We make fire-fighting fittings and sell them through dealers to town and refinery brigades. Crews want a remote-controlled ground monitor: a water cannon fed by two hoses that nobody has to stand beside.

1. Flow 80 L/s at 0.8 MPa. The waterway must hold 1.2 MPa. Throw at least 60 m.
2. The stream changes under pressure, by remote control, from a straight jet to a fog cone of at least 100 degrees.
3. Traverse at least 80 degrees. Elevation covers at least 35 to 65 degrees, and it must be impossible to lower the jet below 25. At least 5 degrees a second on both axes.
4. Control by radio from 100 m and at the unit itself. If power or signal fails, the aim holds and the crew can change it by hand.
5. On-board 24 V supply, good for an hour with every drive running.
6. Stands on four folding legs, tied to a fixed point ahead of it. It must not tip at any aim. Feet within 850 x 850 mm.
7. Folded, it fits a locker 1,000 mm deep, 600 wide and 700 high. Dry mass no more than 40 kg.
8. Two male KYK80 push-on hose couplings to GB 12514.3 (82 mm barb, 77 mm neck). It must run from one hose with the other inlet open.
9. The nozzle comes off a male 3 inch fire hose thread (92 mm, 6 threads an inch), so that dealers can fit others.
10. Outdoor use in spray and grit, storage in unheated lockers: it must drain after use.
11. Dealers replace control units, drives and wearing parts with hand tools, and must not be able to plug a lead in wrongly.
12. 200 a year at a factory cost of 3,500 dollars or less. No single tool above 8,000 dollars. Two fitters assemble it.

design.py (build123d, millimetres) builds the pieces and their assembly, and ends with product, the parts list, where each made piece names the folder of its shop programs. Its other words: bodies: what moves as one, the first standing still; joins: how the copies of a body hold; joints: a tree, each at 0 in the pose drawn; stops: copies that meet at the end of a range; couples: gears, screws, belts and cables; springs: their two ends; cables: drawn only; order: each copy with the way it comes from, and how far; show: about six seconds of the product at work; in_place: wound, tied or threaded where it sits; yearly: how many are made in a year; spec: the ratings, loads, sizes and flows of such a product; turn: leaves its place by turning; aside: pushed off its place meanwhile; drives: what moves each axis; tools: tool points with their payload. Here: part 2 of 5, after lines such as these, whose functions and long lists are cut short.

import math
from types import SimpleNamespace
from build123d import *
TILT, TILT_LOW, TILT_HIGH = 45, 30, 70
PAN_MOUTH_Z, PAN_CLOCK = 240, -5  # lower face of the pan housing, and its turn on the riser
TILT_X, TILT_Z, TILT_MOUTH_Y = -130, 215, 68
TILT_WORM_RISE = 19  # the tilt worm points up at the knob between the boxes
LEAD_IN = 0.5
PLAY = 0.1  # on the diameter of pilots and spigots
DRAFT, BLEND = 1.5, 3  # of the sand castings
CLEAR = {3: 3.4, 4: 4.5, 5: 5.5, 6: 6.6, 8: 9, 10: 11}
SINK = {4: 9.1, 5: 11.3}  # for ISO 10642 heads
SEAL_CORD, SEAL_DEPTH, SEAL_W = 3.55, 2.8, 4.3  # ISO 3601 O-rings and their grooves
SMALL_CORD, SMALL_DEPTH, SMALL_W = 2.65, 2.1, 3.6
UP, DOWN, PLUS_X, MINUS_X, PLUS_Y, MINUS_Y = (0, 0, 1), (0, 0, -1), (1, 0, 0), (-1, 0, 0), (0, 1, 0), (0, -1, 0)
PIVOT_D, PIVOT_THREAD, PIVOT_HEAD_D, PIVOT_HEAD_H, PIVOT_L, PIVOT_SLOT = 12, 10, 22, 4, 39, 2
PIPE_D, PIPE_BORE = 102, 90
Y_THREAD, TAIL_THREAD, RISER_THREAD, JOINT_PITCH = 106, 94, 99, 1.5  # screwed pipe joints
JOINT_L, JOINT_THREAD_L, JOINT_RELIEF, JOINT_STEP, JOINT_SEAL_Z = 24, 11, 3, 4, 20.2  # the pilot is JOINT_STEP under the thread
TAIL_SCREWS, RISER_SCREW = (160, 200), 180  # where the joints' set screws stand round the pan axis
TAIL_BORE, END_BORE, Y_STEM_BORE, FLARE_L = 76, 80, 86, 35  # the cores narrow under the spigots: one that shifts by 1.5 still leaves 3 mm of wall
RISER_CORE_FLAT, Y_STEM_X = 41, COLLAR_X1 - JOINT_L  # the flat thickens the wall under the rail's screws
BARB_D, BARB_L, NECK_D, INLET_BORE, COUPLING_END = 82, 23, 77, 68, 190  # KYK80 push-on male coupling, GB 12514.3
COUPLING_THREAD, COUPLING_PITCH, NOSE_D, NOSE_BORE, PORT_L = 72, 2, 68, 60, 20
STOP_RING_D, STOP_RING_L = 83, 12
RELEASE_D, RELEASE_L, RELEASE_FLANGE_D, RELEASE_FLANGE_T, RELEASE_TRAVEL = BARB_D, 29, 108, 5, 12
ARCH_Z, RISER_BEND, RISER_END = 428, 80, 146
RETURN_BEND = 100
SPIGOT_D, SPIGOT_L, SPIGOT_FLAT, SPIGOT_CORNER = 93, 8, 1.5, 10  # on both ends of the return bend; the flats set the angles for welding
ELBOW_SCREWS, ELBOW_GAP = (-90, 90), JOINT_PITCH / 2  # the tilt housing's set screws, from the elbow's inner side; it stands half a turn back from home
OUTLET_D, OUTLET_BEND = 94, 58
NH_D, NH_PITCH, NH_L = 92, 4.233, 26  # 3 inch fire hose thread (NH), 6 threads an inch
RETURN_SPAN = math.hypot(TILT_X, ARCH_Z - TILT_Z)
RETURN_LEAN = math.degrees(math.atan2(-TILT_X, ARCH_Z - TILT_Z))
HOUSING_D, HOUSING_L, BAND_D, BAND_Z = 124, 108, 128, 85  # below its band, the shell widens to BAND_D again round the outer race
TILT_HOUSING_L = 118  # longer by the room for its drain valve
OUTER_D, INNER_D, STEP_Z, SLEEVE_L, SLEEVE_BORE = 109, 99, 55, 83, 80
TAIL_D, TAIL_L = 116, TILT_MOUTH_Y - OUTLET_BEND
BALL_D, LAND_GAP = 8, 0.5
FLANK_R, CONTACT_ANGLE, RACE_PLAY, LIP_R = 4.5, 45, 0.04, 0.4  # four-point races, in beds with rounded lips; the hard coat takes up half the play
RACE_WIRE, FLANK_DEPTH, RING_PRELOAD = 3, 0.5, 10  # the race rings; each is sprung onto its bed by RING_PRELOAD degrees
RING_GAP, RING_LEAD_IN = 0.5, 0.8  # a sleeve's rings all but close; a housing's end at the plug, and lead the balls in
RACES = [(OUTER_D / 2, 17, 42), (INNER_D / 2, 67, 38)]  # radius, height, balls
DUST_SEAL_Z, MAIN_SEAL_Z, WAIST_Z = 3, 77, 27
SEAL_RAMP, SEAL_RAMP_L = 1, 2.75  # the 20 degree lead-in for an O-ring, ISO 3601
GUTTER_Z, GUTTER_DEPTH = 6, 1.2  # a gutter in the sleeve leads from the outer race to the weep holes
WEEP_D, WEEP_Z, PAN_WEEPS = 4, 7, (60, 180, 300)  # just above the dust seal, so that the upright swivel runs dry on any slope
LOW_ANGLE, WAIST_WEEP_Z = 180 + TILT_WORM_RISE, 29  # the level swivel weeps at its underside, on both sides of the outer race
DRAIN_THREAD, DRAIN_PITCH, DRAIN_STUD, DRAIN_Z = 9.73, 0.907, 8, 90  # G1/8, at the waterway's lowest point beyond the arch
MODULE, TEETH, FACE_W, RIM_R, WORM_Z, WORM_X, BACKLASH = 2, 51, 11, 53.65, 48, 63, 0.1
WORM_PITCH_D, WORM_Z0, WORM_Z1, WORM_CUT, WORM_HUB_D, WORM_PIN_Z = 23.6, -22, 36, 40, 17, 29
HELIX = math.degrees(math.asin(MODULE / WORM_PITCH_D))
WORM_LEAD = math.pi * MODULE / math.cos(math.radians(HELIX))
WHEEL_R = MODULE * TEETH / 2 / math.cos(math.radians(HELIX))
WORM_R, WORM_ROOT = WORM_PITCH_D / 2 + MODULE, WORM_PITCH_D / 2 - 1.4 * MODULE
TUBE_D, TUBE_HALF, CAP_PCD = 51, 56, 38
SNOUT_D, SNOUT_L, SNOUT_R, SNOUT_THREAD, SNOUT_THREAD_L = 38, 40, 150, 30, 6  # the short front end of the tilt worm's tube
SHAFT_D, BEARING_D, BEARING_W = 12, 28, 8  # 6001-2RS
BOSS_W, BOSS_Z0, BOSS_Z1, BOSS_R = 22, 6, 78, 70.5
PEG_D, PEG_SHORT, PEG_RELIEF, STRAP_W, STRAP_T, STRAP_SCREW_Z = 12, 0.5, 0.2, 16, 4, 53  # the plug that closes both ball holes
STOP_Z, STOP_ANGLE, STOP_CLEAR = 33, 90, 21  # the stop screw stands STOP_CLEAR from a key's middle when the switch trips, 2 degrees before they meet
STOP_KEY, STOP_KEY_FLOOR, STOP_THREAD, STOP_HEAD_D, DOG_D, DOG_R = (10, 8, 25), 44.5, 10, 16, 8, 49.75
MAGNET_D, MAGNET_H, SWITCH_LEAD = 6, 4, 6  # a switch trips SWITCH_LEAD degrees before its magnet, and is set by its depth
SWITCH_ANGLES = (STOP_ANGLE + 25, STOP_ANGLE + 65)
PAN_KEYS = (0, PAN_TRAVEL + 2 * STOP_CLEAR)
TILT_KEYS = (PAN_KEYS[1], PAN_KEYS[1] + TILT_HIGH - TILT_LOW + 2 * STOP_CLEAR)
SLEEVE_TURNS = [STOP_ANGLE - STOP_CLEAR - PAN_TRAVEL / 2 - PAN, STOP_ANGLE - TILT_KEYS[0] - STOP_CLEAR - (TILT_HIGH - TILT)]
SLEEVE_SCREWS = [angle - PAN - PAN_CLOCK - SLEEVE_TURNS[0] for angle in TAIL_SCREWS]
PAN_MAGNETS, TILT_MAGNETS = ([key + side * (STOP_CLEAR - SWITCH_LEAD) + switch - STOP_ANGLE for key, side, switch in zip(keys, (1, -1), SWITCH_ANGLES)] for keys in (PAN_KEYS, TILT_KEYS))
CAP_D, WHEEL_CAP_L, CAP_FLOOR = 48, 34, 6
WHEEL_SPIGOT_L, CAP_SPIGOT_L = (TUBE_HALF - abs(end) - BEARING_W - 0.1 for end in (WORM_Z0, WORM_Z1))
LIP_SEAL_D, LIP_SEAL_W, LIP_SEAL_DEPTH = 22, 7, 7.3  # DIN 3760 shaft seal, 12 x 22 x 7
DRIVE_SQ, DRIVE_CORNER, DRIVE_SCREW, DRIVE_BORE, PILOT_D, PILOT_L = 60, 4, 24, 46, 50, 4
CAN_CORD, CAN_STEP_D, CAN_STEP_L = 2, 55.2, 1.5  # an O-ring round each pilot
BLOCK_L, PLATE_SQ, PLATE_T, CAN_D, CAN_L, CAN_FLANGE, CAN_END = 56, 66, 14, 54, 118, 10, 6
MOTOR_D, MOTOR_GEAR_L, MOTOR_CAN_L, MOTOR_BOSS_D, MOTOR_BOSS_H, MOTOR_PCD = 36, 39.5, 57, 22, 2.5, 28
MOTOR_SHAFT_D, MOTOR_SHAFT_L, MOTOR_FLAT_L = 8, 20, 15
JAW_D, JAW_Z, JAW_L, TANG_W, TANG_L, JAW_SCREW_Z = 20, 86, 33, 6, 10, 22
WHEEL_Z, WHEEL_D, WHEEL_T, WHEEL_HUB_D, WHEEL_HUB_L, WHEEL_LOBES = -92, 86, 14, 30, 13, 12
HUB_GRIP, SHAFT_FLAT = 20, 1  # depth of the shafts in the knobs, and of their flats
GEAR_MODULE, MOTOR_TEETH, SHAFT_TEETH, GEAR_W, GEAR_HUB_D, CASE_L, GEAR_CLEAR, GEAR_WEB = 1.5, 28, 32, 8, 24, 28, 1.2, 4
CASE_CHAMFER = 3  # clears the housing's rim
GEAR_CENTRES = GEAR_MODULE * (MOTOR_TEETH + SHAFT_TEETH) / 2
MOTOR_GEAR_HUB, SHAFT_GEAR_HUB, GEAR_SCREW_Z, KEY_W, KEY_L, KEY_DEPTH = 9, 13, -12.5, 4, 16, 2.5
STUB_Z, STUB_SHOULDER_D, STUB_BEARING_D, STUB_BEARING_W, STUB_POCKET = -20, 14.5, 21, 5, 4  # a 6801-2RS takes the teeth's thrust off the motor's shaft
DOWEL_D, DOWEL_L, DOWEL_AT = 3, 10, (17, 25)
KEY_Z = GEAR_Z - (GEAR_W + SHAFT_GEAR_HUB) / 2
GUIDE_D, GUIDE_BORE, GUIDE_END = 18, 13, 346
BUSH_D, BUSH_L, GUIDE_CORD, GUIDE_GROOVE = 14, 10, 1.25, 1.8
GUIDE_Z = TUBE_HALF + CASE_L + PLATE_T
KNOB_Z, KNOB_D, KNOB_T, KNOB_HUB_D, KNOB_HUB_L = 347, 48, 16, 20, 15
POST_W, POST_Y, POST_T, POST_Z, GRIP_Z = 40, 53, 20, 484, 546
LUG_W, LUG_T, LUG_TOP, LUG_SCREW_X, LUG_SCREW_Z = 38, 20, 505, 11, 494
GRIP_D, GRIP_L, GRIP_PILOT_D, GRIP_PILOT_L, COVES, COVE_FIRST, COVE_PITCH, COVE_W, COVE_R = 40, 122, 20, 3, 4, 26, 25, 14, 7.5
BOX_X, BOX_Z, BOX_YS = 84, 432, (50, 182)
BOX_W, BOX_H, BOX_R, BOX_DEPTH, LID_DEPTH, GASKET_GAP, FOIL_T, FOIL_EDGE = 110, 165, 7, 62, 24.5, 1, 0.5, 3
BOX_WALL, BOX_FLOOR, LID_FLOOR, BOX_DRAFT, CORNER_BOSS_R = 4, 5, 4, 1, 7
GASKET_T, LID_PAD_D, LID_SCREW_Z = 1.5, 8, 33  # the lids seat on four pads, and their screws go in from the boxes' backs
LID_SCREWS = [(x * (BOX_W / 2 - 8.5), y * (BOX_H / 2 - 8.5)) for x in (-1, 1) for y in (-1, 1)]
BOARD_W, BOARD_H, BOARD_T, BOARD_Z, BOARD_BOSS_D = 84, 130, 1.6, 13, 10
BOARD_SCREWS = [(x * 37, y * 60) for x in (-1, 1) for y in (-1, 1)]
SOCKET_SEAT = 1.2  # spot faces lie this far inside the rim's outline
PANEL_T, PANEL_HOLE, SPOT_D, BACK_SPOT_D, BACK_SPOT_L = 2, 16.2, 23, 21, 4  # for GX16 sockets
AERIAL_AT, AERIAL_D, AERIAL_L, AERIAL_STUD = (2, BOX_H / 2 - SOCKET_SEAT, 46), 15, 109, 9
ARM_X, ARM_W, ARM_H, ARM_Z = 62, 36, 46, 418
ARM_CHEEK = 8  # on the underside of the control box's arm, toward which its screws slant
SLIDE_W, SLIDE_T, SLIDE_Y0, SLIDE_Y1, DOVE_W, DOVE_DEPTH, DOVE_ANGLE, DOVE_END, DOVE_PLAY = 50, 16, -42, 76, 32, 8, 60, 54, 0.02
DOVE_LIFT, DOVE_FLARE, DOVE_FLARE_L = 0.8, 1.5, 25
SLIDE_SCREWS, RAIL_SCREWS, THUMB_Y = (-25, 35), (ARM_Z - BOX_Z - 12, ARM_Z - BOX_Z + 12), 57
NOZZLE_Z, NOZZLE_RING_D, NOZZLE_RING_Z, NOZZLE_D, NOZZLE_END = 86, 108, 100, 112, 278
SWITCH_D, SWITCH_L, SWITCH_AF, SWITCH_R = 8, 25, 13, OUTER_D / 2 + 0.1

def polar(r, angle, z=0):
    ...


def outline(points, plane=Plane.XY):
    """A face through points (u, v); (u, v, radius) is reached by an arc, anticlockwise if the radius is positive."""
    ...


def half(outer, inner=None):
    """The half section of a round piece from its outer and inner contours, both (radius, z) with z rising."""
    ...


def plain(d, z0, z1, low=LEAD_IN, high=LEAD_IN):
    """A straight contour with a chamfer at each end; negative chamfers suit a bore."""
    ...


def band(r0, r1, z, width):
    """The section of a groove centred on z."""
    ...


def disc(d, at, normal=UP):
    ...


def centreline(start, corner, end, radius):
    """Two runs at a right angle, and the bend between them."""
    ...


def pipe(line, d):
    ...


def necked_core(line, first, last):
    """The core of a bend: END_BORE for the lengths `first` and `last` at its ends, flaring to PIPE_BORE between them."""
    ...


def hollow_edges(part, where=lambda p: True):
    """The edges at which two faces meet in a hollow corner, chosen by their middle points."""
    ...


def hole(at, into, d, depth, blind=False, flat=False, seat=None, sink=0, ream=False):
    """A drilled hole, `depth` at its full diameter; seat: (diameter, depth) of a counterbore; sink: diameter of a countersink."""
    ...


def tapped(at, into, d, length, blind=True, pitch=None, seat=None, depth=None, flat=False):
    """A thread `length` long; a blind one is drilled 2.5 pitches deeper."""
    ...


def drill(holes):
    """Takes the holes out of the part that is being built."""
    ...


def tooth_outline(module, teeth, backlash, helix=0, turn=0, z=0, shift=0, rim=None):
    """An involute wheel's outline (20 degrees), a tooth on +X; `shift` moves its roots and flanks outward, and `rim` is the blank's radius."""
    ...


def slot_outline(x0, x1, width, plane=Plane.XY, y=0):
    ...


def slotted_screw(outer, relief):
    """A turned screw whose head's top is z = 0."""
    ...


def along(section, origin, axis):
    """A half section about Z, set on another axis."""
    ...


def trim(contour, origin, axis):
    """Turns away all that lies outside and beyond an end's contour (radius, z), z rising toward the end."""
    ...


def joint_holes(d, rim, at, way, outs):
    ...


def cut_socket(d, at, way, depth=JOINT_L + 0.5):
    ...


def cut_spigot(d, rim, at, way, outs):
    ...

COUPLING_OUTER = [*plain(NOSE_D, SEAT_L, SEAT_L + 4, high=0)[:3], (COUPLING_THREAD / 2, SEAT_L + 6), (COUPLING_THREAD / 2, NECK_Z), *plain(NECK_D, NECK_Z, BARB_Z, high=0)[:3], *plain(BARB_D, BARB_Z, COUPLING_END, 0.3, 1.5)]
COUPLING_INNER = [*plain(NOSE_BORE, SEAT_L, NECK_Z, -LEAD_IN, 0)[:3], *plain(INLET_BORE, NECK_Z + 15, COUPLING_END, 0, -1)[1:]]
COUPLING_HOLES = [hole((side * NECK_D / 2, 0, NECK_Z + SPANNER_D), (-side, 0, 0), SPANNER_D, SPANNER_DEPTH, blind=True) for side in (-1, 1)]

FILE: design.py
RELEASE_OUTER = [(RELEASE_FLANGE_D / 2 - 1.5, 0), (RELEASE_FLANGE_D / 2, 1.5, 1.5), (RELEASE_FLANGE_D / 2, RELEASE_FLANGE_T - 1.5), (RELEASE_FLANGE_D / 2 - 1.5, RELEASE_FLANGE_T, 1.5),
                 (RELEASE_D / 2 + 2, RELEASE_FLANGE_T), (RELEASE_D / 2, RELEASE_FLANGE_T + 2, -2), *plain(RELEASE_D, 0, RELEASE_L)[2:]]
RELEASE_INNER = plain(NECK_D + 0.3, 0, RELEASE_L, -LEAD_IN, -LEAD_IN)
STOP_RING_OUTER, STOP_RING_INNER = plain(STOP_RING_D, 0, STOP_RING_L), plain(COUPLING_THREAD + 0.3, 0, STOP_RING_L, -0.3, -0.3)


def make_coupling():
    with BuildPart() as coupling:
        revolve(half(COUPLING_OUTER, COUPLING_INNER), Axis.Z)
        drill(COUPLING_HOLES)
    return coupling.part


def make_release_collar():
    with BuildPart() as collar:
        revolve(half(RELEASE_OUTER, RELEASE_INNER), Axis.Z)
    return collar.part


def make_stop_ring():
    with BuildPart() as ring:
        revolve(half(STOP_RING_OUTER, STOP_RING_INNER), Axis.Z)
    return ring.part


# ---------------------------------------------------------------- swivels
def throat(z):
    """How far the wheel's roots and flanks rise round the worm, z from their middle plane."""
    return WORM_R - math.sqrt(WORM_R ** 2 - z ** 2)


# Each row of balls runs on four steel rings, which lie in the corners of a bed in the sleeve and one in the housing. The beds are packed with waterproof grease.
FLANK_CENTRE = polar(BALL_D / 2 + RACE_PLAY - FLANK_R, CONTACT_ANGLE)  # depth and height, from the ball's centre
RING_CENTRE = polar(BALL_D / 2 + RACE_PLAY + RACE_WIRE / 2 - FLANK_DEPTH, CONTACT_ANGLE)


def race_depth(height, inset=0):
    return RING_CENTRE.X + math.sqrt((RACE_WIRE / 2 - inset) ** 2 - max(abs(height) - RING_CENTRE.Y, 0) ** 2)


def race_contour(r, z, way, lands=(0, 0), inset=0):
    """A bed for the rings of the ball at (r, z), cut outward (way 1) or inward (-1) between a low and a high land that lie `lands` from r; drawn `inset` from the metal."""
    corner, lip, (low, high) = RACE_WIRE / 2 - inset, LIP_R + inset, lands
    floor, wall = RING_CENTRE.X + corner, RING_CENTRE.Y + corner
    points = [(low - inset, -wall - lip), (low + LIP_R, -wall, -lip), (RING_CENTRE.X, -wall), (floor, -RING_CENTRE.Y, corner),
              (floor, RING_CENTRE.Y), (RING_CENTRE.X, wall, corner), (high + LIP_R, wall), (high - inset, wall + lip, -lip)]
    return [(r + way * depth, z + height, *(way * radius for radius in arc)) for depth, height, *arc in points]


def cut_race(r, z, way, lands=(0, 0)):
    contour = race_contour(r, z, way, lands)
    revolve(outline(contour + [(r - way, contour[-1][1]), (r - way, contour[0][1])], Plane.XZ), Axis.Z, mode=Mode.SUBTRACT)


def ring_hoop(r, way):
    """Radius, half the gap's angle, and end chamfer of a ring outside (way 1) or inside (-1) the balls that run at r."""
    radius = r + way * RING_CENTRE.X
    gap, edge = (PEG_D, RING_LEAD_IN) if way > 0 else (RING_GAP, 0)
    return radius, math.degrees(gap / 2 / radius), edge


def race_ring(r, way):
    """An open ring of spring wire with a ground flank; z = 0 is the plane of the balls, and the gap looks along +X."""
    radius, start, edge = ring_hoop(r, way)
    bevel = outline([(RACE_WIRE / 2 - edge - 0.1, -0.1), (RACE_WIRE / 2 + 0.1, -0.1), (RACE_WIRE / 2 + 0.1, edge + 0.1)], Plane.XZ)
    with BuildPart() as ring:
        revolve(disc(RACE_WIRE, (radius, 0, RING_CENTRE.Y), PLUS_Y).rotate(Axis.Z, start), Axis.Z, 360 - 2 * start)
        if edge:
            for side in (-1, 1):
                end = Axis(polar(radius, side * start, RING_CENTRE.Y), polar(1, side * (start + 90)))
                revolve(along(bevel, end.position, end.direction), end, mode=Mode.SUBTRACT)
        revolve(disc(2 * FLANK_R, (r + way * FLANK_CENTRE.X, 0, FLANK_CENTRE.Y), PLUS_Y), Axis.Z, mode=Mode.SUBTRACT)
    return ring.part


def make_large_sleeve_race():
    return race_ring(RACES[0][0], -1)


def make_small_sleeve_race():
    return race_ring(RACES[1][0], -1)


def make_large_housing_race():
    return race_ring(RACES[0][0], 1)


def make_small_housing_race():
    return race_ring(RACES[1][0], 1)


TEETH_Z0, TEETH_Z1, WAIST_R = WORM_Z - FACE_W / 2, WORM_Z + FACE_W / 2, (INNER_D - LAND_GAP) / 2
SLEEVE_OUTER = [*plain(TAIL_D, -TAIL_L, -0.5), *plain(OUTER_D - LAND_GAP, -0.5, WAIST_Z, 0, 0)[1:3], (WAIST_R, WAIST_Z), (WAIST_R, TEETH_Z0),
                (RIM_R, TEETH_Z0), (RIM_R, TEETH_Z1), (WAIST_R, TEETH_Z1), (WAIST_R, SLEEVE_L - SEAL_RAMP_L), (WAIST_R - SEAL_RAMP, SLEEVE_L)]
SLEEVE_INNER = [(SLEEVE_BORE / 2, -TAIL_L), (SLEEVE_BORE / 2, SLEEVE_L)]
SLEEVE_SOCKET = (TAIL_THREAD, (0, 0, -TAIL_L), UP)
TAIL_HOLES = joint_holes(TAIL_THREAD, TAIL_D, *SLEEVE_SOCKET[1:], [polar(1, angle) for angle in SLEEVE_SCREWS])
DUST_GROOVE = (OUTER_D / 2 - SMALL_DEPTH, DUST_SEAL_Z, SMALL_W)
GUTTER = (OUTER_D / 2 - GUTTER_DEPTH, (GUTTER_Z + RACES[0][1]) / 2, RACES[0][1] - GUTTER_Z)
SLEEVE_RACES = [(r, z, -1, (low, LAND_GAP / 2)) for (r, z, _), low in zip(RACES, (GUTTER_DEPTH, LAND_GAP / 2))]
MAIN_GROOVE = (WAIST_R + SEAL_DEPTH, MAIN_SEAL_Z, SEAL_W)  # in the housing: the ring meets only the sleeve's hard-anodised nose
KEY_ANGLES = sorted({*PAN_KEYS, *TILT_KEYS})  # one sleeve suits both swivels
MAGNET_HOLES = [hole(polar(WAIST_R, a, STOP_Z), polar(-1, a), MAGNET_D + 0.1, MAGNET_H, blind=True) for a in PAN_MAGNETS + TILT_MAGNETS]


def stop_pocket(angle):
    width, length = STOP_KEY[0] + 0.04, STOP_KEY[2] + 0.04
    return slot_outline(-length / 2, length / 2, width, Plane(polar(STOP_KEY_FLOOR, angle, STOP_Z), x_dir=polar(1, angle + 90), z_dir=polar(1, angle)))


def make_swivel_sleeve():
    twist = math.degrees(math.tan(math.radians(HELIX)) / WHEEL_R)
    with BuildPart() as sleeve:
        revolve(half([(WHEEL_R - 2 * MODULE if r == RIM_R else r, z) for r, z in SLEEVE_OUTER]), Axis.Z)
        loft([tooth_outline(MODULE, TEETH, BACKLASH, HELIX, twist * z, WORM_Z + z, throat(z), RIM_R) for z in (FACE_W * k / 4 for k in range(-2, 3))])  # throated, so that the worm bears along lines
        revolve(half(SLEEVE_INNER), Axis.Z, mode=Mode.SUBTRACT)
        cut_socket(*SLEEVE_SOCKET)
        for floor, z, width in (DUST_GROOVE, GUTTER):
            revolve(band(floor, OUTER_D, z, width), Axis.Z, mode=Mode.SUBTRACT)
        for race in SLEEVE_RACES:
            cut_race(*race)
        for angle in KEY_ANGLES:
            extrude(stop_pocket(angle), STOP_KEY[1], mode=Mode.SUBTRACT)
        drill(MAGNET_HOLES + TAIL_HOLES)
    return sleeve.part


STOP_SCREW_L, DOG_L = BOSS_R + STRAP_T + PIVOT_HEAD_H - DOG_R, OUTER_D / 2 - DOG_R
STOP_SCREW_OUTER = [*plain(DOG_D, -STOP_SCREW_L, DOG_L - STOP_SCREW_L, 0.3, 0)[:3], *plain(STOP_THREAD, DOG_L - STOP_SCREW_L, -PIVOT_HEAD_H, 1, 0)[1:3], *plain(STOP_HEAD_D, -PIVOT_HEAD_H, 0, 0.3)]
STOP_SCREW_RELIEF = (STOP_THREAD / 2 - 1.1, -PIVOT_HEAD_H - 1.5, 3)


def make_stop_screw():
    return slotted_screw(STOP_SCREW_OUTER, STOP_SCREW_RELIEF)


STRAP_HOLES = [hole((0, BOSS_R + STRAP_T, z), MINUS_Y, d, STRAP_T) for z, d in ((STOP_Z, STOP_THREAD + 0.5), (STRAP_SCREW_Z, CLEAR[6]))]


def strap_outline():
    return slot_outline(RACES[0][1] - STRAP_W / 2, RACES[1][1] + STRAP_W / 2, STRAP_W, Plane((0, BOSS_R, 0), x_dir=UP, z_dir=PLUS_Y))


def make_race_plug():
    """Its strap seats on the housing's boss, and the tip of each peg guides the balls, unloaded, between the ends of the housing's rings, which it keeps from creeping."""
    with BuildPart() as plug:
        extrude(strap_outline(), STRAP_T)
        for r, z, _ in RACES:
            extrude(disc(PEG_D - PLAY, (0, r + PEG_SHORT, z), PLUS_Y), BOSS_R - r - PEG_SHORT)
            revolve(disc(BALL_D + 2 * PEG_RELIEF, (r, 0, z), PLUS_Y), Axis.Z, mode=Mode.SUBTRACT)
        drill(STRAP_HOLES)
    return plug.part


def shell_r(z):
    """The outside of a housing between its mouth and its band."""
    return BAND_D / 2 - (BAND_D - HOUSING_D) / 2 * z / (BAND_Z - 2)


def weep_hole(angle, z):
    return hole(polar(shell_r(z), angle, z), polar(-1, angle), WEEP_D, shell_r(z) - OUTER_D / 2 + 1)


HOUSING_INNER = [*plain(OUTER_D, 0, STEP_Z, -1, 0)[:3], (INNER_D / 2 + 1, STEP_Z), (INNER_D / 2, STEP_Z + 3), (INNER_D / 2, SLEEVE_L + 0.5)]
PAN_SOCKET, TILT_SOCKET = ((RISER_THREAD, (0, 0, length), DOWN) for length in (HOUSING_L, TILT_HOUSING_L))
PAN_JOINT_HOLES = joint_holes(RISER_THREAD, BAND_D + 3, *PAN_SOCKET[1:], [polar(1, RISER_SCREW - PAN_CLOCK)])
TILT_JOINT_HOLES = joint_holes(RISER_THREAD, BAND_D + 3, *TILT_SOCKET[1:], [polar(1, TILT_WORM_RISE + RETURN_LEAN + angle) for angle in ELBOW_SCREWS])
THROAT_D, SWITCH_SEAT = RISER_THREAD - JOINT_STEP, shell_r(STOP_Z - SWITCH_AF / math.sqrt(3))
DRAIN_HOLES = [tapped(polar(BAND_D / 2, LOW_ANGLE, DRAIN_Z), polar(-1, LOW_ANGLE), DRAIN_THREAD, DRAIN_STUD + 1, blind=False, pitch=DRAIN_PITCH, depth=(BAND_D - THROAT_D) / 2 + 1)]
PAN_WEEP_HOLES, TILT_WEEP_HOLES = [weep_hole(angle, WEEP_Z) for angle in PAN_WEEPS], [weep_hole(LOW_ANGLE, z) for z in (WEEP_Z, WAIST_WEEP_Z)]
CAP_SCREWS = [polar(CAP_PCD / 2, a) for a in (45, 135, 225, 315)]
PAN_BORE, TILT_BORE = ([hole((WORM_X, TUBE_HALF, WORM_Z), MINUS_Y, BEARING_D - 0.02, TUBE_HALF + front, ream=True)] for front in (TUBE_HALF, SNOUT_L))
SNOUT_HOLES = [tapped((WORM_X, -SNOUT_L, WORM_Z), PLUS_Y, SNOUT_THREAD, SNOUT_THREAD_L + 1.5, pitch=1, depth=SNOUT_THREAD_L + 3.5, flat=True)]
TUBE_HOLES = {side: [tapped((WORM_X + p.X, side * TUBE_HALF, WORM_Z + p.Y), (0, -side, 0), 4, 12) for p in CAP_SCREWS] for side in (-1, 1)}
BOSS_HOLES = [hole((0, BOSS_R, z), MINUS_Y, PEG_D, BOSS_R - r + 1, ream=True) for r, z, _ in RACES]
BOSS_HOLES += [tapped((0, BOSS_R, STOP_Z), MINUS_Y, STOP_THREAD, BOSS_R - OUTER_D / 2 + 1, blind=False), tapped((0, BOSS_R, STRAP_SCREW_Z), MINUS_Y, 6, 10)]
SWITCH_HOLES = [tapped(polar(shell_r(STOP_Z), a, STOP_Z), polar(-1, a), SWITCH_D, shell_r(STOP_Z) - OUTER_D / 2 + 1, blind=False, pitch=1) for a in SWITCH_ANGLES]
NIPPLE_HOLES = [tapped((WORM_X + TUBE_D / 2, 0, WORM_Z), MINUS_X, 6, (TUBE_D - BEARING_D) / 2 + 1, blind=False)]


def housing_outer(length, stock):
    r = BAND_D / 2
    return [(shell_r(-stock), -stock), (HOUSING_D / 2, BAND_Z - 2), (r, BAND_Z), (r, length - 7), (r + 1.5, length - 5), (r + 1.5, length - 2), (r - 1, length), (r - 1, length + stock)]


def tube_contour(stock=0):
    """Half a worm tube, along the pull from the parting."""
    return [(TUBE_D / 2 - y * math.tan(math.radians(DRAFT)), y) for y in (-HOUSING_D / 2, TUBE_HALF + stock)]


SNOUT = [(TUBE_D / 2, -HOUSING_D / 2), (TUBE_D / 2, 0), (SNOUT_D / 2, SNOUT_L, SNOUT_R)]


def housing_half(way, tube, length, stock):
    """Shell and worm tube on one side of the parting."""
    parting = Plane((WORM_X, 0, WORM_Z), x_dir=PLUS_X, z_dir=way)
    with BuildPart() as body:
        revolve(half(housing_outer(length, stock)).rotate(Axis.Z, 180), Axis.Z)
        revolve(half(tube).moved(parting.location), Axis(parting.origin, way))
        fillet(hollow_edges(body.part, lambda p: p.Z < BAND_Z - 5), BLEND)
        split(bisect_by=parting)
    return body.part


def housing_casting(front, length, stock=0):
    """`front` is the contour of the worm tube's half toward -Y."""
    with BuildPart() as body:
        add(housing_half(PLUS_Y, tube_contour(stock), length, stock))
        add(housing_half(MINUS_Y, front, length, stock))
        with BuildSketch(Plane.XZ.offset(-OUTER_D / 2)):  # boss for the race plug and the stop screw
            with Locations((0, (BOSS_Z0 + BOSS_Z1) / 2)):
                SlotOverall(BOSS_Z1 - BOSS_Z0, BOSS_W, rotation=90)
        extrude(amount=OUTER_D / 2 - BOSS_R - stock, taper=DRAFT)
        fillet(hollow_edges(body.part, lambda p: p.Y > OUTER_D / 2 and abs(p.X) < BOSS_W and p.Z < BOSS_Z1 + 1), BLEND)
    return body.part


def swivel_housing(front, length, holes):
    with BuildPart() as housing:
        add(housing_casting(front, length))
        revolve(half(HOUSING_INNER), Axis.Z, mode=Mode.SUBTRACT)
        cut_socket(RISER_THREAD, (0, 0, length), DOWN, length - SLEEVE_L)
        revolve(band(0, *MAIN_GROOVE), Axis.Z, mode=Mode.SUBTRACT)
        for r, z, _ in RACES:
            cut_race(r, z, 1)
        drill(holes + TUBE_HOLES[1] + BOSS_HOLES + SWITCH_HOLES + NIPPLE_HOLES)
    return housing.part


def make_pan_housing():
    return swivel_housing(tube_contour(), HOUSING_L, PAN_BORE + TUBE_HOLES[-1] + PAN_JOINT_HOLES + PAN_WEEP_HOLES)


def make_tilt_housing():
    return swivel_housing(SNOUT, TILT_HOUSING_L, TILT_BORE + SNOUT_HOLES + TILT_JOINT_HOLES + TILT_WEEP_HOLES + DRAIN_HOLES)


WORM_TIP = WORM_LEAD / 2 + BACKLASH - (WORM_PITCH_D - 2 * WORM_ROOT) * math.tan(math.radians(20))  # width of the groove's floor
WORM_OUTER = [*plain(WORM_HUB_D, WORM_Z0, -WORM_CUT / 2, high=0)[:3], (WORM_R, 3 - WORM_CUT / 2), (WORM_R, WORM_CUT / 2 - 3), *plain(WORM_HUB_D, WORM_CUT / 2, WORM_Z1, 0)[1:]]
WORM_BORE = SHAFT_D + 0.03  # passes over a bearing seat
WORM_INNER = plain(WORM_BORE, WORM_Z0, WORM_Z1, -0.3, -0.3)
PIN_D, PIN_L = 4, 16
WORM_HOLES = [hole((WORM_HUB_D / 2, 0, WORM_PIN_Z), MINUS_X, PIN_D, WORM_HUB_D)]

def make_worm():
    flare = (WORM_R + 0.5 - WORM_ROOT) * math.tan(math.radians(20))
    groove = outline([(WORM_ROOT, -WORM_TIP / 2), (WORM_R + 0.5, -WORM_TIP / 2 - flare), (WORM_R + 0.5, WORM_TIP / 2 + flare), (WORM_ROOT, WORM_TIP / 2)], Plane.XZ)
    turn = Solid.sweep(groove, Wire([Edge.make_helix(WORM_LEAD, WORM_LEAD, WORM_PITCH_D / 2)]), is_frenet=True)
    with BuildPart() as worm:
        revolve(half(WORM_OUTER, WORM_INNER).rotate(Axis.Z, 100), Axis.Z)
        for k in range(-4, 4):
            add(turn.moved(Pos(0, 0, k * WORM_LEAD)), mode=Mode.SUBTRACT)
        drill(WORM_HOLES)
    return worm.part


GROUND_D, JOURNAL_D = SHAFT_D - 0.02, SHAFT_D + 0.01  # the bearings slide along the shafts and are pressed onto their seats (m5)
JOURNALS = [(WORM_Z0 - BEARING_W, WORM_Z0), (WORM_Z1, WORM_Z1 + BEARING_W)]
PAN_SHAFT_ENDS, TILT_SHAFT_ENDS = (WHEEL_Z - HUB_GRIP, JAW_Z + TANG_L), (JOURNALS[0][0] - 1.5, KNOB_Z + HUB_GRIP)
SHAFT_HOLES = [hole((SHAFT_D / 2, 0, WORM_PIN_Z), MINUS_X, PIN_D, SHAFT_D)]


def flat(x, z0, z1):
    """Mills away what lies beyond x, away from the axis, between z0 and z1."""
    with Locations((x + math.copysign(SHAFT_D / 2, x), 0, (z0 + z1) / 2)):
        Box(SHAFT_D, 2 * SHAFT_D, z1 - z0, mode=Mode.SUBTRACT)


def shaft_contour(z0, z1):
    ends = plain(GROUND_D, z0, z1)
    return ends[:2] + [(d / 2, z) for low, high in JOURNALS for d, z in ((GROUND_D, low), (JOURNAL_D, low), (JOURNAL_D, high), (GROUND_D, high))] + ends[2:]


def make_pan_shaft():
    with BuildPart() as shaft:
        revolve(half(shaft_contour(*PAN_SHAFT_ENDS)), Axis.Z)
        flat(SHAFT_D / 2 - SHAFT_FLAT, PAN_SHAFT_ENDS[0], WHEEL_Z - 2)
        for side in (-1, 1):  # tang for the motor coupling
            flat(side * (TANG_W - 0.2) / 2, JAW_Z - 1, PAN_SHAFT_ENDS[1])
        drill(SHAFT_HOLES)
    return shaft.part


def keyway_outline(x):
    return slot_outline(KEY_Z - KEY_L / 2, KEY_Z + KEY_L / 2, KEY_W, Plane((x, 0, 0), x_dir=UP, z_dir=PLUS_X))


def make_tilt_shaft():
    with BuildPart() as shaft:
        revolve(half(shaft_contour(*TILT_SHAFT_ENDS)), Axis.Z)
        flat(SHAFT_D / 2 - SHAFT_FLAT, KNOB_Z + 2, TILT_SHAFT_ENDS[1])
        extrude(keyway_outline(SHAFT_D / 2 - KEY_DEPTH), KEY_W, mode=Mode.SUBTRACT)  # DIN 6885 key, 4 x 4
        drill(SHAFT_HOLES)
    return shaft.part


# ---------------------------------------------------------------- drive housings; z = 0 is the face on the worm tube
# Faces without an O-ring, and the screws through them, go together with liquid gasket.
CAP_RECESS_D, CAP_RECESS_L, SHAFT_CLEAR = 23, 5, SHAFT_D + 0.6  # the spigots bear on the bearings' outer rings only
WHEEL_SPIGOT, CAP_SPIGOT = (plain(BEARING_D - PLAY, -length, 0, high=0)[:3] for length in (WHEEL_SPIGOT_L, CAP_SPIGOT_L))
WHEEL_RECESS, CAP_RECESS = (plain(CAP_RECESS_D, -length, CAP_RECESS_L - length, -0.3, 0)[:3] for length in (WHEEL_SPIGOT_L, CAP_SPIGOT_L))
LIP_SEAL_Z = WHEEL_CAP_L - LIP_SEAL_DEPTH
WHEEL_CAP_OUTER = WHEEL_SPIGOT + plain(CAP_D, 0, WHEEL_CAP_L, high=1)
WHEEL_CAP_INNER = [*WHEEL_RECESS, (SHAFT_CLEAR / 2, WHEEL_RECESS[-1][1]), (SHAFT_CLEAR / 2, LIP_SEAL_Z), *plain(LIP_SEAL_D, LIP_SEAL_Z, WHEEL_CAP_L, 0, -0.3)[1:]]
WHEEL_CAP_HOLES = [hole(p + Vector(0, 0, WHEEL_CAP_L), DOWN, CLEAR[4], WHEEL_CAP_L, seat=(7.5, WHEEL_CAP_L - CAP_FLOOR)) for p in CAP_SCREWS]
FLOOR_HOLES = [hole(p, UP, CLEAR[4], CAP_FLOOR + 1) for p in CAP_SCREWS]
DRIVE_SCREWS = [Vector(x * DRIVE_SCREW, y * DRIVE_SCREW) for x in (-1, 1) for y in (-1, 1)]
MOTOR_SCREWS = [polar(MOTOR_PCD / 2, a) for a in (45, 135, 225, 315)]
MOTOR_AT = Vector(0, -GEAR_CENTRES)  # the tilt motor, beside the worm shaft
CASE_SCREWS = [Vector(x * DRIVE_SCREW, DRIVE_SCREW) for x in (-1, 1)]


def shaft_hole(length):
    return [hole((0, 0, -CAP_SPIGOT_L), UP, SHAFT_CLEAR, CAP_SPIGOT_L + length)]


def make_wheel_cap():
    with BuildPart() as cap:
        revolve(half(WHEEL_CAP_OUTER, WHEEL_CAP_INNER), Axis.Z)
        drill(WHEEL_CAP_HOLES)
    return cap.part


# The bearing plug sets the tilt worm's end play; z = 0 is its outer face.
PLUG_L, PLUG_RECESS_L = SNOUT_L + JOURNALS[0][0] - 0.1, 2.5
PLUG_OUTER = [*plain(BEARING_D - PLAY, -PLUG_L, -SNOUT_THREAD_L, 0.3, 0)[:3], *plain(SNOUT_THREAD, -SNOUT_THREAD_L, 0, high=0)[:3]]
PLUG_RECESS = plain(CAP_RECESS_D, -PLUG_L, PLUG_RECESS_L - PLUG_L, -0.3, 0)[:3]
PLUG_HOLES = [hole((side * SNOUT_THREAD / 3, 0, 0), DOWN, 4, 4, blind=True) for side in (-1, 1)]  # for a pin spanner


def make_bearing_plug():
    with BuildPart() as plug:
        revolve(half(PLUG_OUTER), Axis.Z)
        revolve(half(PLUG_RECESS), Axis.Z, mode=Mode.SUBTRACT)
        drill(PLUG_HOLES)
    return plug.part


def drive_outline(extra=0, side=DRIVE_SQ):
    """The square of the motor housings, drawn out by `extra` toward -Y."""
    with BuildSketch() as square:
        with Locations((0, -extra / 2)):
            RectangleRounded(side, side + extra, DRIVE_CORNER)
    return square.sketch


BLOCK_HOLES = [tapped(p + Vector(0, 0, BLOCK_L), DOWN, 4, 13) for p in DRIVE_SCREWS]
BLOCK_PILOT = plain(PILOT_D - PLAY, BLOCK_L, BLOCK_L + PILOT_L - 0.2, 0)[1:]
BLOCK_INNER = plain(DRIVE_BORE, CAP_FLOOR, BLOCK_L + PILOT_L - 0.2, 0, -0.3)[1:]


def make_motor_block():
    with BuildPart() as block:
        extrude(drive_outline(), BLOCK_L)
        revolve(half(CAP_SPIGOT), Axis.Z)
        revolve(half(BLOCK_PILOT), Axis.Z)
        revolve(half(BLOCK_INNER), Axis.Z, mode=Mode.SUBTRACT)
        revolve(half(CAP_RECESS), Axis.Z, mode=Mode.SUBTRACT)
        drill(shaft_hole(CAP_FLOOR) + FLOOR_HOLES + BLOCK_HOLES)
    return block.part


PLATE_HOLES = [hole(p + Vector(0, 0, PLATE_T), DOWN, CLEAR[4], PLATE_T) for p in DRIVE_SCREWS] + [hole(p + Vector(0, 0, PLATE_T - PILOT_L), DOWN, CLEAR[3], PLATE_T - 2 * PILOT_L) for p in MOTOR_SCREWS]


def make_motor_plate():
    with BuildPart() as plate:
        extrude(drive_outline(side=PLATE_SQ), PLATE_T)
        for z in (0, PLATE_T - PILOT_L):
            extrude(disc(PILOT_D, (0, 0, z)), PILOT_L, mode=Mode.SUBTRACT)
        for z in (0, PLATE_T - CAN_STEP_L):
            extrude(disc(CAN_STEP_D, (0, 0, z)), CAN_STEP_L, mode=Mode.SUBTRACT)
        Hole((MOTOR_BOSS_D + PLAY) / 2)
        drill(PLATE_HOLES)
    return plate.part


CAN_PILOT = plain(PILOT_D - PLAY, 0.2 - PILOT_L, 0, high=0)[:3]
CAN_OUTER = [(CAN_D / 2 + 1, CAN_FLANGE), (CAN_D / 2, CAN_FLANGE + 1, -1), (CAN_D / 2, CAN_L - 5), (CAN_D / 2 - 5, CAN_L, 5)]
CAN_INNER = plain(DRIVE_BORE, 0.2 - PILOT_L, CAN_L - CAN_END, -0.3, 0)[:3]
CAN_HOLES = [hole(p + Vector(0, 0, CAN_FLANGE), DOWN, CLEAR[4], CAN_FLANGE) for p in DRIVE_SCREWS]
GLAND_HOLES = [tapped((0, 0, CAN_L), DOWN, 12, CAN_END, blind=False, pitch=1.5)]


def make_motor_can():
    with BuildPart() as can:
        extrude(drive_outline(), CAN_FLANGE)
        revolve(half(CAN_PILOT), Axis.Z)
        revolve(half(CAN_OUTER), Axis.Z)
        revolve(half(CAN_INNER), Axis.Z, mode=Mode.SUBTRACT)
        drill(CAN_HOLES + GLAND_HOLES)
    return can.part


JAW_HOLES = [tapped((JAW_D / 2, 0, JAW_SCREW_Z), MINUS_X, 5, (JAW_D - MOTOR_SHAFT_D) / 2 + 1, blind=False)]
JAW_OUTER, JAW_INNER = plain(JAW_D, 0, JAW_L), plain(MOTOR_SHAFT_D, 0, JAW_L, -0.3, -0.3)


def make_motor_coupling():
    with BuildPart() as jaw:
        revolve(half(JAW_OUTER, JAW_INNER), Axis.Z)
        Box(TANG_W, 2 * JAW_D, 2 * (TANG_L + 1), mode=Mode.SUBTRACT)
        drill(JAW_HOLES)
    return jaw.part


CASE_HOLES = [tapped(p + Vector(0, 0, CASE_L), DOWN, 4, 13) for p in CASE_SCREWS + [q + MOTOR_AT for q in DRIVE_SCREWS]]
DOWELS = [Vector(DOWEL_AT), MOTOR_AT - Vector(DOWEL_AT)]
CASE_DOWEL_HOLES = [hole(p + Vector(0, 0, CASE_L), DOWN, DOWEL_D - 0.03, DOWEL_L / 2 + 1, blind=True, ream=True) for p in DOWELS]
STUB_SEAT_D = STUB_BEARING_D + 0.02
GEAR_ROOMS = [(at, GEAR_MODULE * (teeth + 2) + 2 * GEAR_CLEAR) for at, teeth in ((Vector(), SHAFT_TEETH), (MOTOR_AT, MOTOR_TEETH))]


def case_pocket():
    with BuildSketch() as pocket:
        for at, d in GEAR_ROOMS:
            with Locations(at):
                Circle(d / 2)
        fillet([v for v in pocket.vertices() if MOTOR_AT.Y + 1 < v.Y < -1], 3)
    return pocket.sketch


def make_gear_case():
    with BuildPart() as case:
        extrude(drive_outline(GEAR_CENTRES), CASE_L)
        chamfer(case.edges().group_by(Axis.Z)[0], CASE_CHAMFER)
        revolve(half(CAP_SPIGOT), Axis.Z)
        extrude(case_pocket().moved(Pos(0, 0, CAP_FLOOR)), CASE_L, mode=Mode.SUBTRACT)
        extrude(disc(CAP_RECESS_D, (0, 0, -CAP_SPIGOT_L)), CAP_RECESS_L, mode=Mode.SUBTRACT)
        extrude(disc(STUB_SEAT_D, MOTOR_AT + Vector(0, 0, CAP_FLOOR)), -STUB_POCKET, mode=Mode.SUBTRACT)
        drill(shaft_hole(CAP_FLOOR) + FLOOR_HOLES + CASE_HOLES + CASE_DOWEL_HOLES)
    return case.part


GEAR_PLATE_HOLES = [hole(h.at - Vector(0, 0, CASE_L), UP, CLEAR[4], PLATE_T) for h in CASE_HOLES] + [hole(p + MOTOR_AT, UP, CLEAR[3] + 0.1, GEAR_WEB, sink=6.8) for p in MOTOR_SCREWS]
GEAR_PLATE_HOLES += [hole(MOTOR_AT, UP, MOTOR_SHAFT_D + 2, GEAR_WEB), tapped((0, 0, 0), UP, GUIDE_D, PLATE_T, blind=False, pitch=1)]
PLATE_DOWEL_HOLES = [hole(p, UP, DOWEL_D + 0.02, DOWEL_L / 2 + 1, blind=True, ream=True) for p in DOWELS]


def make_gear_plate():
    with BuildPart() as plate:
        extrude(drive_outline(GEAR_CENTRES), PLATE_T)
        extrude(disc(PILOT_D, MOTOR_AT + Vector(0, 0, GEAR_WEB)), PLATE_T, mode=Mode.SUBTRACT)
        extrude(disc(MOTOR_BOSS_D + PLAY, MOTOR_AT + Vector(0, 0, GEAR_WEB)), -MOTOR_BOSS_H - 0.2, mode=Mode.SUBTRACT)
        extrude(disc(CAN_STEP_D, MOTOR_AT + Vector(0, 0, PLATE_T)), -CAN_STEP_L, mode=Mode.SUBTRACT)
        drill(GEAR_PLATE_HOLES + PLATE_DOWEL_HOLES)
    return plate.part


GEAR_BACKLASH, KEYWAY_TO = 0.15, SHAFT_D / 2 + 1.8
GEAR_SCREW_HOLES = [tapped((GEAR_HUB_D / 2, 0, GEAR_SCREW_Z), MINUS_X, 5, (GEAR_HUB_D - MOTOR_SHAFT_D) / 2 + 1, blind=False)]
STUB = [*plain(JOURNAL_D, STUB_Z - STUB_BEARING_W, STUB_Z, 0.3, 0)[:3], (STUB_SHOULDER_D / 2, STUB_Z), (STUB_SHOULDER_D / 2, -GEAR_W - MOTOR_GEAR_HUB)]


def gear_blank(teeth, hub, bore, stub=()):
    """Outer and inner contour of a spur gear whose rear face is z = 0."""
    tip = GEAR_MODULE * (teeth / 2 + 1)
    outer = [*stub, *plain(GEAR_HUB_D, -GEAR_W - hub, -GEAR_W, high=0)[:3], (tip, -GEAR_W), (tip, 0)]
    return outer, plain(bore, outer[0][1], 0, -0.3, -0.3)


MOTOR_GEAR, SHAFT_GEAR = gear_blank(MOTOR_TEETH, MOTOR_GEAR_HUB, MOTOR_SHAFT_D, STUB), gear_blank(SHAFT_TEETH, SHAFT_GEAR_HUB, SHAFT_D)


def spur_gear(teeth, outer, inner):
    with BuildPart() as gear:
        extrude(tooth_outline(GEAR_MODULE, teeth, GEAR_BACKLASH), GEAR_W, dir=DOWN)
        revolve(half(outer[:-2]), Axis.Z)
        revolve(half(inner), Axis.Z, mode=Mode.SUBTRACT)
    return gear.part


def make_motor_gear():
    with BuildPart() as gear:
        add(spur_gear(MOTOR_TEETH, *MOTOR_GEAR))
        drill(GEAR_SCREW_HOLES)
    return gear.part


def make_shaft_gear():
    with BuildPart() as gear:
        add(spur_gear(SHAFT_TEETH, *SHAFT_GEAR))
        Box(KEYWAY_TO, KEY_W, 4 * SHAFT_GEAR_HUB, align=(Align.MIN, Align.CENTER, Align.CENTER), mode=Mode.SUBTRACT)
    return gear.part


GUIDE_L = GUIDE_END - GUIDE_Z
GUIDE_OUTER, GUIDE_SEAT = plain(GUIDE_D, 1 - PLATE_T, GUIDE_L), GUIDE_L - BUSH_L - GUIDE_GROOVE
GUIDE_INNER = [(GUIDE_BORE / 2, 1 - PLATE_T), (GUIDE_BORE / 2, GUIDE_SEAT), *plain(BUSH_D, GUIDE_SEAT, GUIDE_L, 0, -0.3)[1:]]


def make_guide_tube():
    with BuildPart() as tube:
        revolve(half(GUIDE_OUTER, GUIDE_INNER), Axis.Z)
    return tube.part


# ---------------------------------------------------------------- arch and outlet
RISER_Z = PAN_MOUTH_Z + HOUSING_L
RISER_SPIGOT = (RISER_THREAD, PIPE_D, (0, 0, RISER_Z), DOWN, [polar(1, RISER_SCREW)])
LUG_HOLES = [tapped((x, POST_Y + POST_T, LUG_SCREW_Z), PLUS_Y, 6, 13) for x in (-LUG_SCREW_X, LUG_SCREW_X)]
RISER_ARM_HOLES = [tapped((ARM_X, BOX_YS[0], BOX_Z + y), MINUS_X, 6, 11) for y in RAIL_SCREWS]


def riser_line(beyond):
    return centreline((0, 0, RISER_Z - JOINT_L - beyond), (0, 0, ARCH_Z), (0, RISER_END + beyond, ARCH_Z), RISER_BEND)


def riser_core(beyond=1):
    with BuildPart() as core:
        add(necked_core(riser_line(beyond), JOINT_L + beyond, SPIGOT_L + beyond))
        split(bisect_by=Plane.YZ.offset(RISER_CORE_FLAT), keep=Keep.BOTTOM)
    return core.part


def flatted_spigot(d, plane):
    """The outline of a welded joint, with its flat toward the plane's -X."""
    with BuildSketch(plane) as section:
        Circle(d / 2)
        with Locations((SPIGOT_FLAT - d / 2, 0)):
            Rectangle(d, d, align=(Align.MAX, Align.CENTER), mode=Mode.SUBTRACT)
        fillet([v for v in section.vertices() if v.X < 0], SPIGOT_CORNER)
    return section.sketch


RISER_SOCKET = Plane((0, RISER_END, ARCH_Z), x_dir=(TILT_X, 0, TILT_Z - ARCH_Z), z_dir=MINUS_Y)


def riser_casting(stock=0):
    with BuildPart() as body:
        add(pipe(riser_line(stock), PIPE_D))
        with BuildSketch(Plane.YZ):  # lug and step for the handle
            back, low = POST_Y + POST_T + LUG_T, ARCH_Z + PIPE_D / 4
            Polygon((POST_Y, low), (back + 5, low), (back, LUG_TOP), (POST_Y + POST_T - stock, LUG_TOP), (POST_Y + POST_T - stock, POST_Z + stock), (POST_Y, POST_Z + stock), align=None)
        extrude(amount=LUG_W / 2, both=True, taper=DRAFT * bool(stock))
        with BuildSketch(Plane.YZ):  # arm for the battery box
            with Locations((BOX_YS[0], ARM_Z)):
                RectangleRounded(ARM_W + 4, ARM_H + 4, 8)
        extrude(amount=ARM_X + stock, taper=DRAFT)
        fillet(hollow_edges(body.part, lambda p: p.Z < POST_Z - 1), BLEND + 1)
    return body.part


def make_riser():
    with BuildPart() as riser:
        add(riser_casting())
        add(riser_core(), mode=Mode.SUBTRACT)
        cut_spigot(*RISER_SPIGOT)
        extrude(flatted_spigot(SPIGOT_D, RISER_SOCKET), SPIGOT_L, mode=Mode.SUBTRACT)
        drill(LUG_HOLES + RISER_ARM_HOLES)
    return riser.part


# The return bend lies in its own XY plane: X runs from the arch's crown down to the tilt axis, Z leans toward the boxes.
RETURN_PLANE = Plane((0, 0, ARCH_Z), x_dir=(TILT_X, 0, TILT_Z - ARCH_Z), z_dir=(ARCH_Z - TILT_Z, 0, TILT_X))
RETURN_BACK = RISER_END + RETURN_BEND
WELD_SPIGOTS = [Plane((0, RISER_END, 0), x_dir=PLUS_X, z_dir=MINUS_Y), Plane((RETURN_BEND, RETURN_BACK, 0), x_dir=MINUS_Y, z_dir=PLUS_X)]
RETURN_PAD = Plane(RETURN_PLANE.to_local_coords(Vector(ARM_X, BOX_YS[1], ARM_Z)), x_dir=PLUS_Y, z_dir=Vector(-math.sin(math.radians(RETURN_LEAN)), 0, math.cos(math.radians(RETURN_LEAN))))
RETURN_ARM_HOLES = [tapped(RETURN_PLANE.to_local_coords(Vector(ARM_X, BOX_YS[1], BOX_Z + y)), -RETURN_PAD.z_dir, 6, 11) for y in RAIL_SCREWS]
RETURN_SPIGOT = [(PIPE_D / 2 + 2, 0), *plain(SPIGOT_D - PLAY, 0, SPIGOT_L - 0.2, 0)[1:]]


def return_line(beyond):
    start, end = (plane.offset(SPIGOT_L + beyond).origin for plane in WELD_SPIGOTS)
    return centreline(start, (0, RETURN_BACK, 0), end, RETURN_BEND)


def return_core(beyond=1):
    return necked_core(return_line(beyond), SPIGOT_L + beyond, SPIGOT_L + beyond)


def return_casting(stock=0):
    pad = RETURN_PAD.origin
    with BuildPart() as body:
        with BuildSketch():  # arm for the control box, its end cut square to the box
            with Locations((pad.X + ARM_CHEEK / 2, pad.Y)):
                RectangleRounded(ARM_W + ARM_CHEEK, ARM_W - 4, 8)
        extrude(amount=pad.Z + ARM_H, taper=DRAFT)
        split(bisect_by=RETURN_PAD.offset(stock), keep=Keep.BOTTOM)
        add(pipe(return_line(stock), PIPE_D))
        fillet(hollow_edges(body.part), BLEND)
    return body.part


def make_return_bend():
    with BuildPart() as bend:
        add(return_casting())
        add(return_core(), mode=Mode.SUBTRACT)
        for plane in WELD_SPIGOTS:
            trim(RETURN_SPIGOT, plane.origin, plane.z_dir)
            extrude(disc(PIPE_D, plane.origin, plane.z_dir) - flatted_spigot(SPIGOT_D - PLAY, plane), SPIGOT_L, dir=plane.z_dir, mode=Mode.SUBTRACT)
        drill(RETURN_ARM_HOLES)
    return bend.part


# The tilt elbow carries the tilt housing on a screwed joint like the riser's. Its spigot's shoulder is z = 0, and it bends toward +Y
ELBOW_Y = TILT_MOUTH_Y + TILT_HOUSING_L + ELBOW_GAP
ELBOW_BEND, ELBOW_END = RETURN_BACK - ELBOW_Y, RETURN_SPAN - RETURN_BEND
ELBOW_SPIGOT = (RISER_THREAD, PIPE_D, (0, 0, 0), DOWN, [polar(1, 90 + angle) for angle in ELBOW_SCREWS])
ELBOW_SOCKET = Plane((0, ELBOW_END, ELBOW_BEND), x_dir=DOWN, z_dir=MINUS_Y)


def elbow_line(beyond):
    return centreline((0, 0, -JOINT_L - beyond), (0, 0, ELBOW_BEND), (0, ELBOW_END + beyond, ELBOW_BEND), ELBOW_BEND)


def elbow_core(beyond=1):
    return necked_core(elbow_line(beyond), JOINT_L + beyond, SPIGOT_L + beyond)


def make_tilt_elbow():
    with BuildPart() as elbow:
        add(pipe(elbow_line(0), PIPE_D))
        add(elbow_core(), mode=Mode.SUBTRACT)
        cut_spigot(*ELBOW_SPIGOT)
        extrude(flatted_spigot(SPIGOT_D, ELBOW_SOCKET), SPIGOT_L, mode=Mode.SUBTRACT)
    return elbow.part


OUTLET_SLOTS = [angle + SLEEVE_TURNS[1] - TILT_WORM_RISE + 90 - TILT for angle in SLEEVE_SCREWS]  # from the jet, about the tilt axis
OUTLET_SPIGOT = (TAIL_THREAD, OUTLET_D, (0, OUTLET_BEND, 0), PLUS_Y, [Vector(UP).rotate(Axis.Y, angle) for angle in OUTLET_SLOTS])
OUTLET_THREAD = [(OUTLET_D / 2 + 3, NOZZLE_Z - 1), *plain(NH_D, NOZZLE_Z - 1, NOZZLE_Z + NH_L, 0, 2.5)[1:]]


def outlet_pipe(d, beyond):
    return pipe(centreline((0, OUTLET_BEND + JOINT_L + beyond, 0), (0, 0, 0), (0, 0, NOZZLE_Z + NH_L + beyond), OUTLET_BEND), d)


def make_outlet_elbow():
    with BuildPart() as elbow:
        add(outlet_pipe(OUTLET_D, 0))
        add(outlet_pipe(TAIL_BORE, 1), mode=Mode.SUBTRACT)
        cut_spigot(*OUTLET_SPIGOT)
        trim(OUTLET_THREAD, (0, 0, 0), UP)
    return elbow.part


# ---------------------------------------------------------------- handle; z = 0 is the post's face toward the grip
POST_RISE = GRIP_Z - POST_Z
POST_HOLES = [hole((0, 0, POST_T), DOWN, CLEAR[10], POST_T, seat=(17, 10.5))] + [hole((x, LUG_SCREW_Z - GRIP_Z, POST_T), DOWN, CLEAR[6], POST_T, seat=(11, 6.5)) for x in (-LUG_SCREW_X, LUG_SCREW_X)]


def post_outline():
    r = POST_W / 2
    return outline([(-r, -POST_RISE), (r, -POST_RISE), (r, 0), (0, r, r), (-r, 0, r)])


def make_handle_post():
    with BuildPart() as post:
        extrude(post_outline(), POST_T, dir=UP)
        extrude(disc(GRIP_PILOT_D, (0, 0, 0)), GRIP_PILOT_L, mode=Mode.SUBTRACT)
        drill(POST_HOLES)
    return post.part


GRIP_OUTER = [*plain(GRIP_PILOT_D - PLAY, 0.2 - GRIP_PILOT_L, 0, high=0)[:3], *plain(GRIP_D, 0, GRIP_L)[:2], (GRIP_D / 2, GRIP_L - 3), (GRIP_D / 2 - 3, GRIP_L, 3)]
COVE_AXIS_R = GRIP_D / 2 + math.sqrt(COVE_R ** 2 - COVE_W ** 2 / 4)
COVE_ZS = [COVE_FIRST + k * COVE_PITCH for k in range(COVES)]
GRIP_HOLES = [tapped((0, 0, 0.2 - GRIP_PILOT_L), UP, 10, 27)]


def make_grip():
    with BuildPart() as grip:
        revolve(half(GRIP_OUTER), Axis.Z)
        with Locations(*[(0, 0, z) for z in COVE_ZS]):
            Torus(COVE_AXIS_R, COVE_R, mode=Mode.SUBTRACT)
        drill(GRIP_HOLES)
    return grip.part


# ---------------------------------------------------------------- boxes
DOVE_LEAN = DOVE_DEPTH / math.tan(math.radians(DOVE_ANGLE))
DOVE_FLOOR, RAIL_BACK = DOVE_DEPTH - SLIDE_T, ARM_X - BOX_X
SLIDE_HOLES = [tapped((0, y, 0), DOWN, 5, SLIDE_T - DOVE_DEPTH, blind=False) for y in SLIDE_SCREWS]
RAIL_TOP, RAIL_NECK = DOVE_FLOOR - DOVE_LIFT, -SLIDE_T - 0.5  # the slide runs loose until the thumb screw lifts it onto the flanks
RAIL_HOLES = [hole((0, y, RAIL_TOP), DOWN, CLEAR[6], RAIL_TOP - RAIL_BACK, seat=(11, 6.7)) for y in RAIL_SCREWS] + [tapped((0, THUMB_Y, RAIL_TOP), DOWN, 5, RAIL_TOP - RAIL_BACK, blind=False)]


def dovetail(inset, z0, neck, z1, y0):
    """The dovetail's room less `inset`, from y0 up to its round end; it is straight from z0 to `neck`, and flares to z1."""
    r0, r1 = (DOVE_W / 2 - inset - (DOVE_FLOOR - z) * DOVE_LEAN / DOVE_DEPTH for z in (neck, z1))
    side = [(r0, z0), (r0, neck), (r1, z1)]
    with BuildPart() as body:
        revolve(half(side).moved(Pos(0, DOVE_END)), Axis((0, DOVE_END, 0), UP), 180)
        extrude(outline(side + [(-r, z) for r, z in side[::-1]], Plane.XZ.offset(-DOVE_END)), DOVE_END - y0, dir=MINUS_Y)
    return body.part


def slide_section(flare, y):
    floor, mouth = DOVE_W / 2 + flare, DOVE_W / 2 + flare - DOVE_LEAN
    return outline([(mouth, -SLIDE_T), (floor, DOVE_FLOOR), (-floor, DOVE_FLOOR), (-mouth, -SLIDE_T)], Plane.XZ.offset(-y))


def make_box_slide():
    with BuildPart() as slide:
        with Locations((0, SLIDE_Y0, 0)):
            Box(SLIDE_W, SLIDE_Y1 - SLIDE_Y0, SLIDE_T, align=(Align.CENTER, Align.MIN, Align.MAX))
        add(dovetail(0, -SLIDE_T - 1, -SLIDE_T, DOVE_FLOOR, SLIDE_Y0 - 1), mode=Mode.SUBTRACT)
        loft([slide_section(DOVE_FLARE, SLIDE_Y0), slide_section(0, SLIDE_Y0 + DOVE_FLARE_L)], mode=Mode.SUBTRACT)  # lead-in
        drill(SLIDE_HOLES)
    return slide.part


def make_box_rail():
    with BuildPart() as rail:
        add(dovetail(DOVE_PLAY, RAIL_BACK, RAIL_NECK, RAIL_TOP, SLIDE_Y0))
        drill(RAIL_HOLES)
    return rail.part


def box_outline(inset=0, z=0):
    with BuildSketch(Plane.XY.offset(z)) as rim:
        RectangleRounded(BOX_W - 2 * inset, BOX_H - 2 * inset, max(BOX_R - inset, 3))
    return rim.sketch


def room_outline(inset=0, z=0):
    """The inside of box and lid, with a boss in each corner."""
    with BuildSketch(Plane.XY.offset(z)) as room:
        Rectangle(BOX_W - 2 * (BOX_WALL + inset), BOX_H - 2 * (BOX_WALL + inset))
        with Locations(*[(x + math.copysign(10, x), y + math.copysign(10, y)) for x, y in LID_SCREWS]):
            RectangleRounded(20 + 2 * (CORNER_BOSS_R + inset), 20 + 2 * (CORNER_BOSS_R + inset), CORNER_BOSS_R + inset, mode=Mode.SUBTRACT)
        fillet([v for v in room.vertices() if max(abs(v.X) - BOX_W / 2, abs(v.Y) - BOX_H / 2) > -BOX_WALL - inset - 0.01], 3)
    return room.sketch


def tray_outside(depth, stock=0):
    lean = math.tan(math.radians(BOX_DRAFT))
    with BuildPart() as body:
        loft([box_outline(depth * lean), box_outline(-stock * lean, depth + stock)], ruled=True)
    return body.part


def tray(depth, floor, stock=0):
    """A cast tray with its back on z = 0, open at z = depth."""
    lean = math.tan(math.radians(DRAFT))
    with BuildPart() as room:
        loft([room_outline((depth - floor) * lean, floor), room_outline(-stock * lean, depth + stock)], ruled=True)
        fillet(room.edges().group_by(Axis.Z)[0], 2)
    with BuildPart() as body:
        add(tray_outside(depth, stock))
        add(room.part, mode=Mode.SUBTRACT)
    return body.part


def box_casting(stock=0):
    with BuildPart() as body:
        add(tray(BOX_DEPTH, BOX_FLOOR, stock))
        with Locations(*[(x, y, BOX_FLOOR - 1) for x, y in BOARD_SCREWS]):
            Cone(BOARD_BOSS_D / 2 + 0.5, BOARD_BOSS_D / 2, BOARD_Z - BOX_FLOOR + 1, align=(Align.CENTER, Align.CENTER, Align.MIN))
    return body.part


def socket_holes(sockets, d=PANEL_HOLE):
    return [hole(Vector(at) + Vector(out) * SOCKET_SEAT, -Vector(out), d, BOX_WALL + 3, seat=(SPOT_D, SOCKET_SEAT)) for at, out in sockets]


BOX_RIM_HOLES = [hole((x, y, BOX_DEPTH), DOWN, CLEAR[4], BOX_DEPTH - LID_SCREW_Z) for x, y in LID_SCREWS]
BOX_BACK_HOLES = [hole((x, y, 0), UP, 7.5, LID_SCREW_Z, blind=True, flat=True) for x, y in LID_SCREWS]
BOX_FLOOR_HOLES = [hole((0, y, BOX_FLOOR), DOWN, CLEAR[5], BOX_FLOOR, sink=SINK[5]) for y in SLIDE_SCREWS]  # sockets, switch, aerial and these screws are bedded in silicone

BOARD_HOLES = [tapped((x, y, BOARD_Z), DOWN, 3, 8) for x, y in BOARD_SCREWS]
AERIAL_HOLES = [tapped(Vector(AERIAL_AT) + Vector(0, SOCKET_SEAT), MINUS_Y, 8, BOX_WALL + 3, blind=False, pitch=1, seat=(16, SOCKET_SEAT))]


def socket_box(sockets, holes):
    with BuildPart() as box:
        add(box_casting())
        drill(BOX_RIM_HOLES + BOX_BACK_HOLES + BOX_FLOOR_HOLES + socket_holes(sockets) + holes)
        for at, out in sockets:  # faced from behind for the socket's flange
            extrude(disc(BACK_SPOT_D, Vector(at) - Vector(out) * PANEL_T, out), -BACK_SPOT_L, mode=Mode.SUBTRACT)
    return box.part
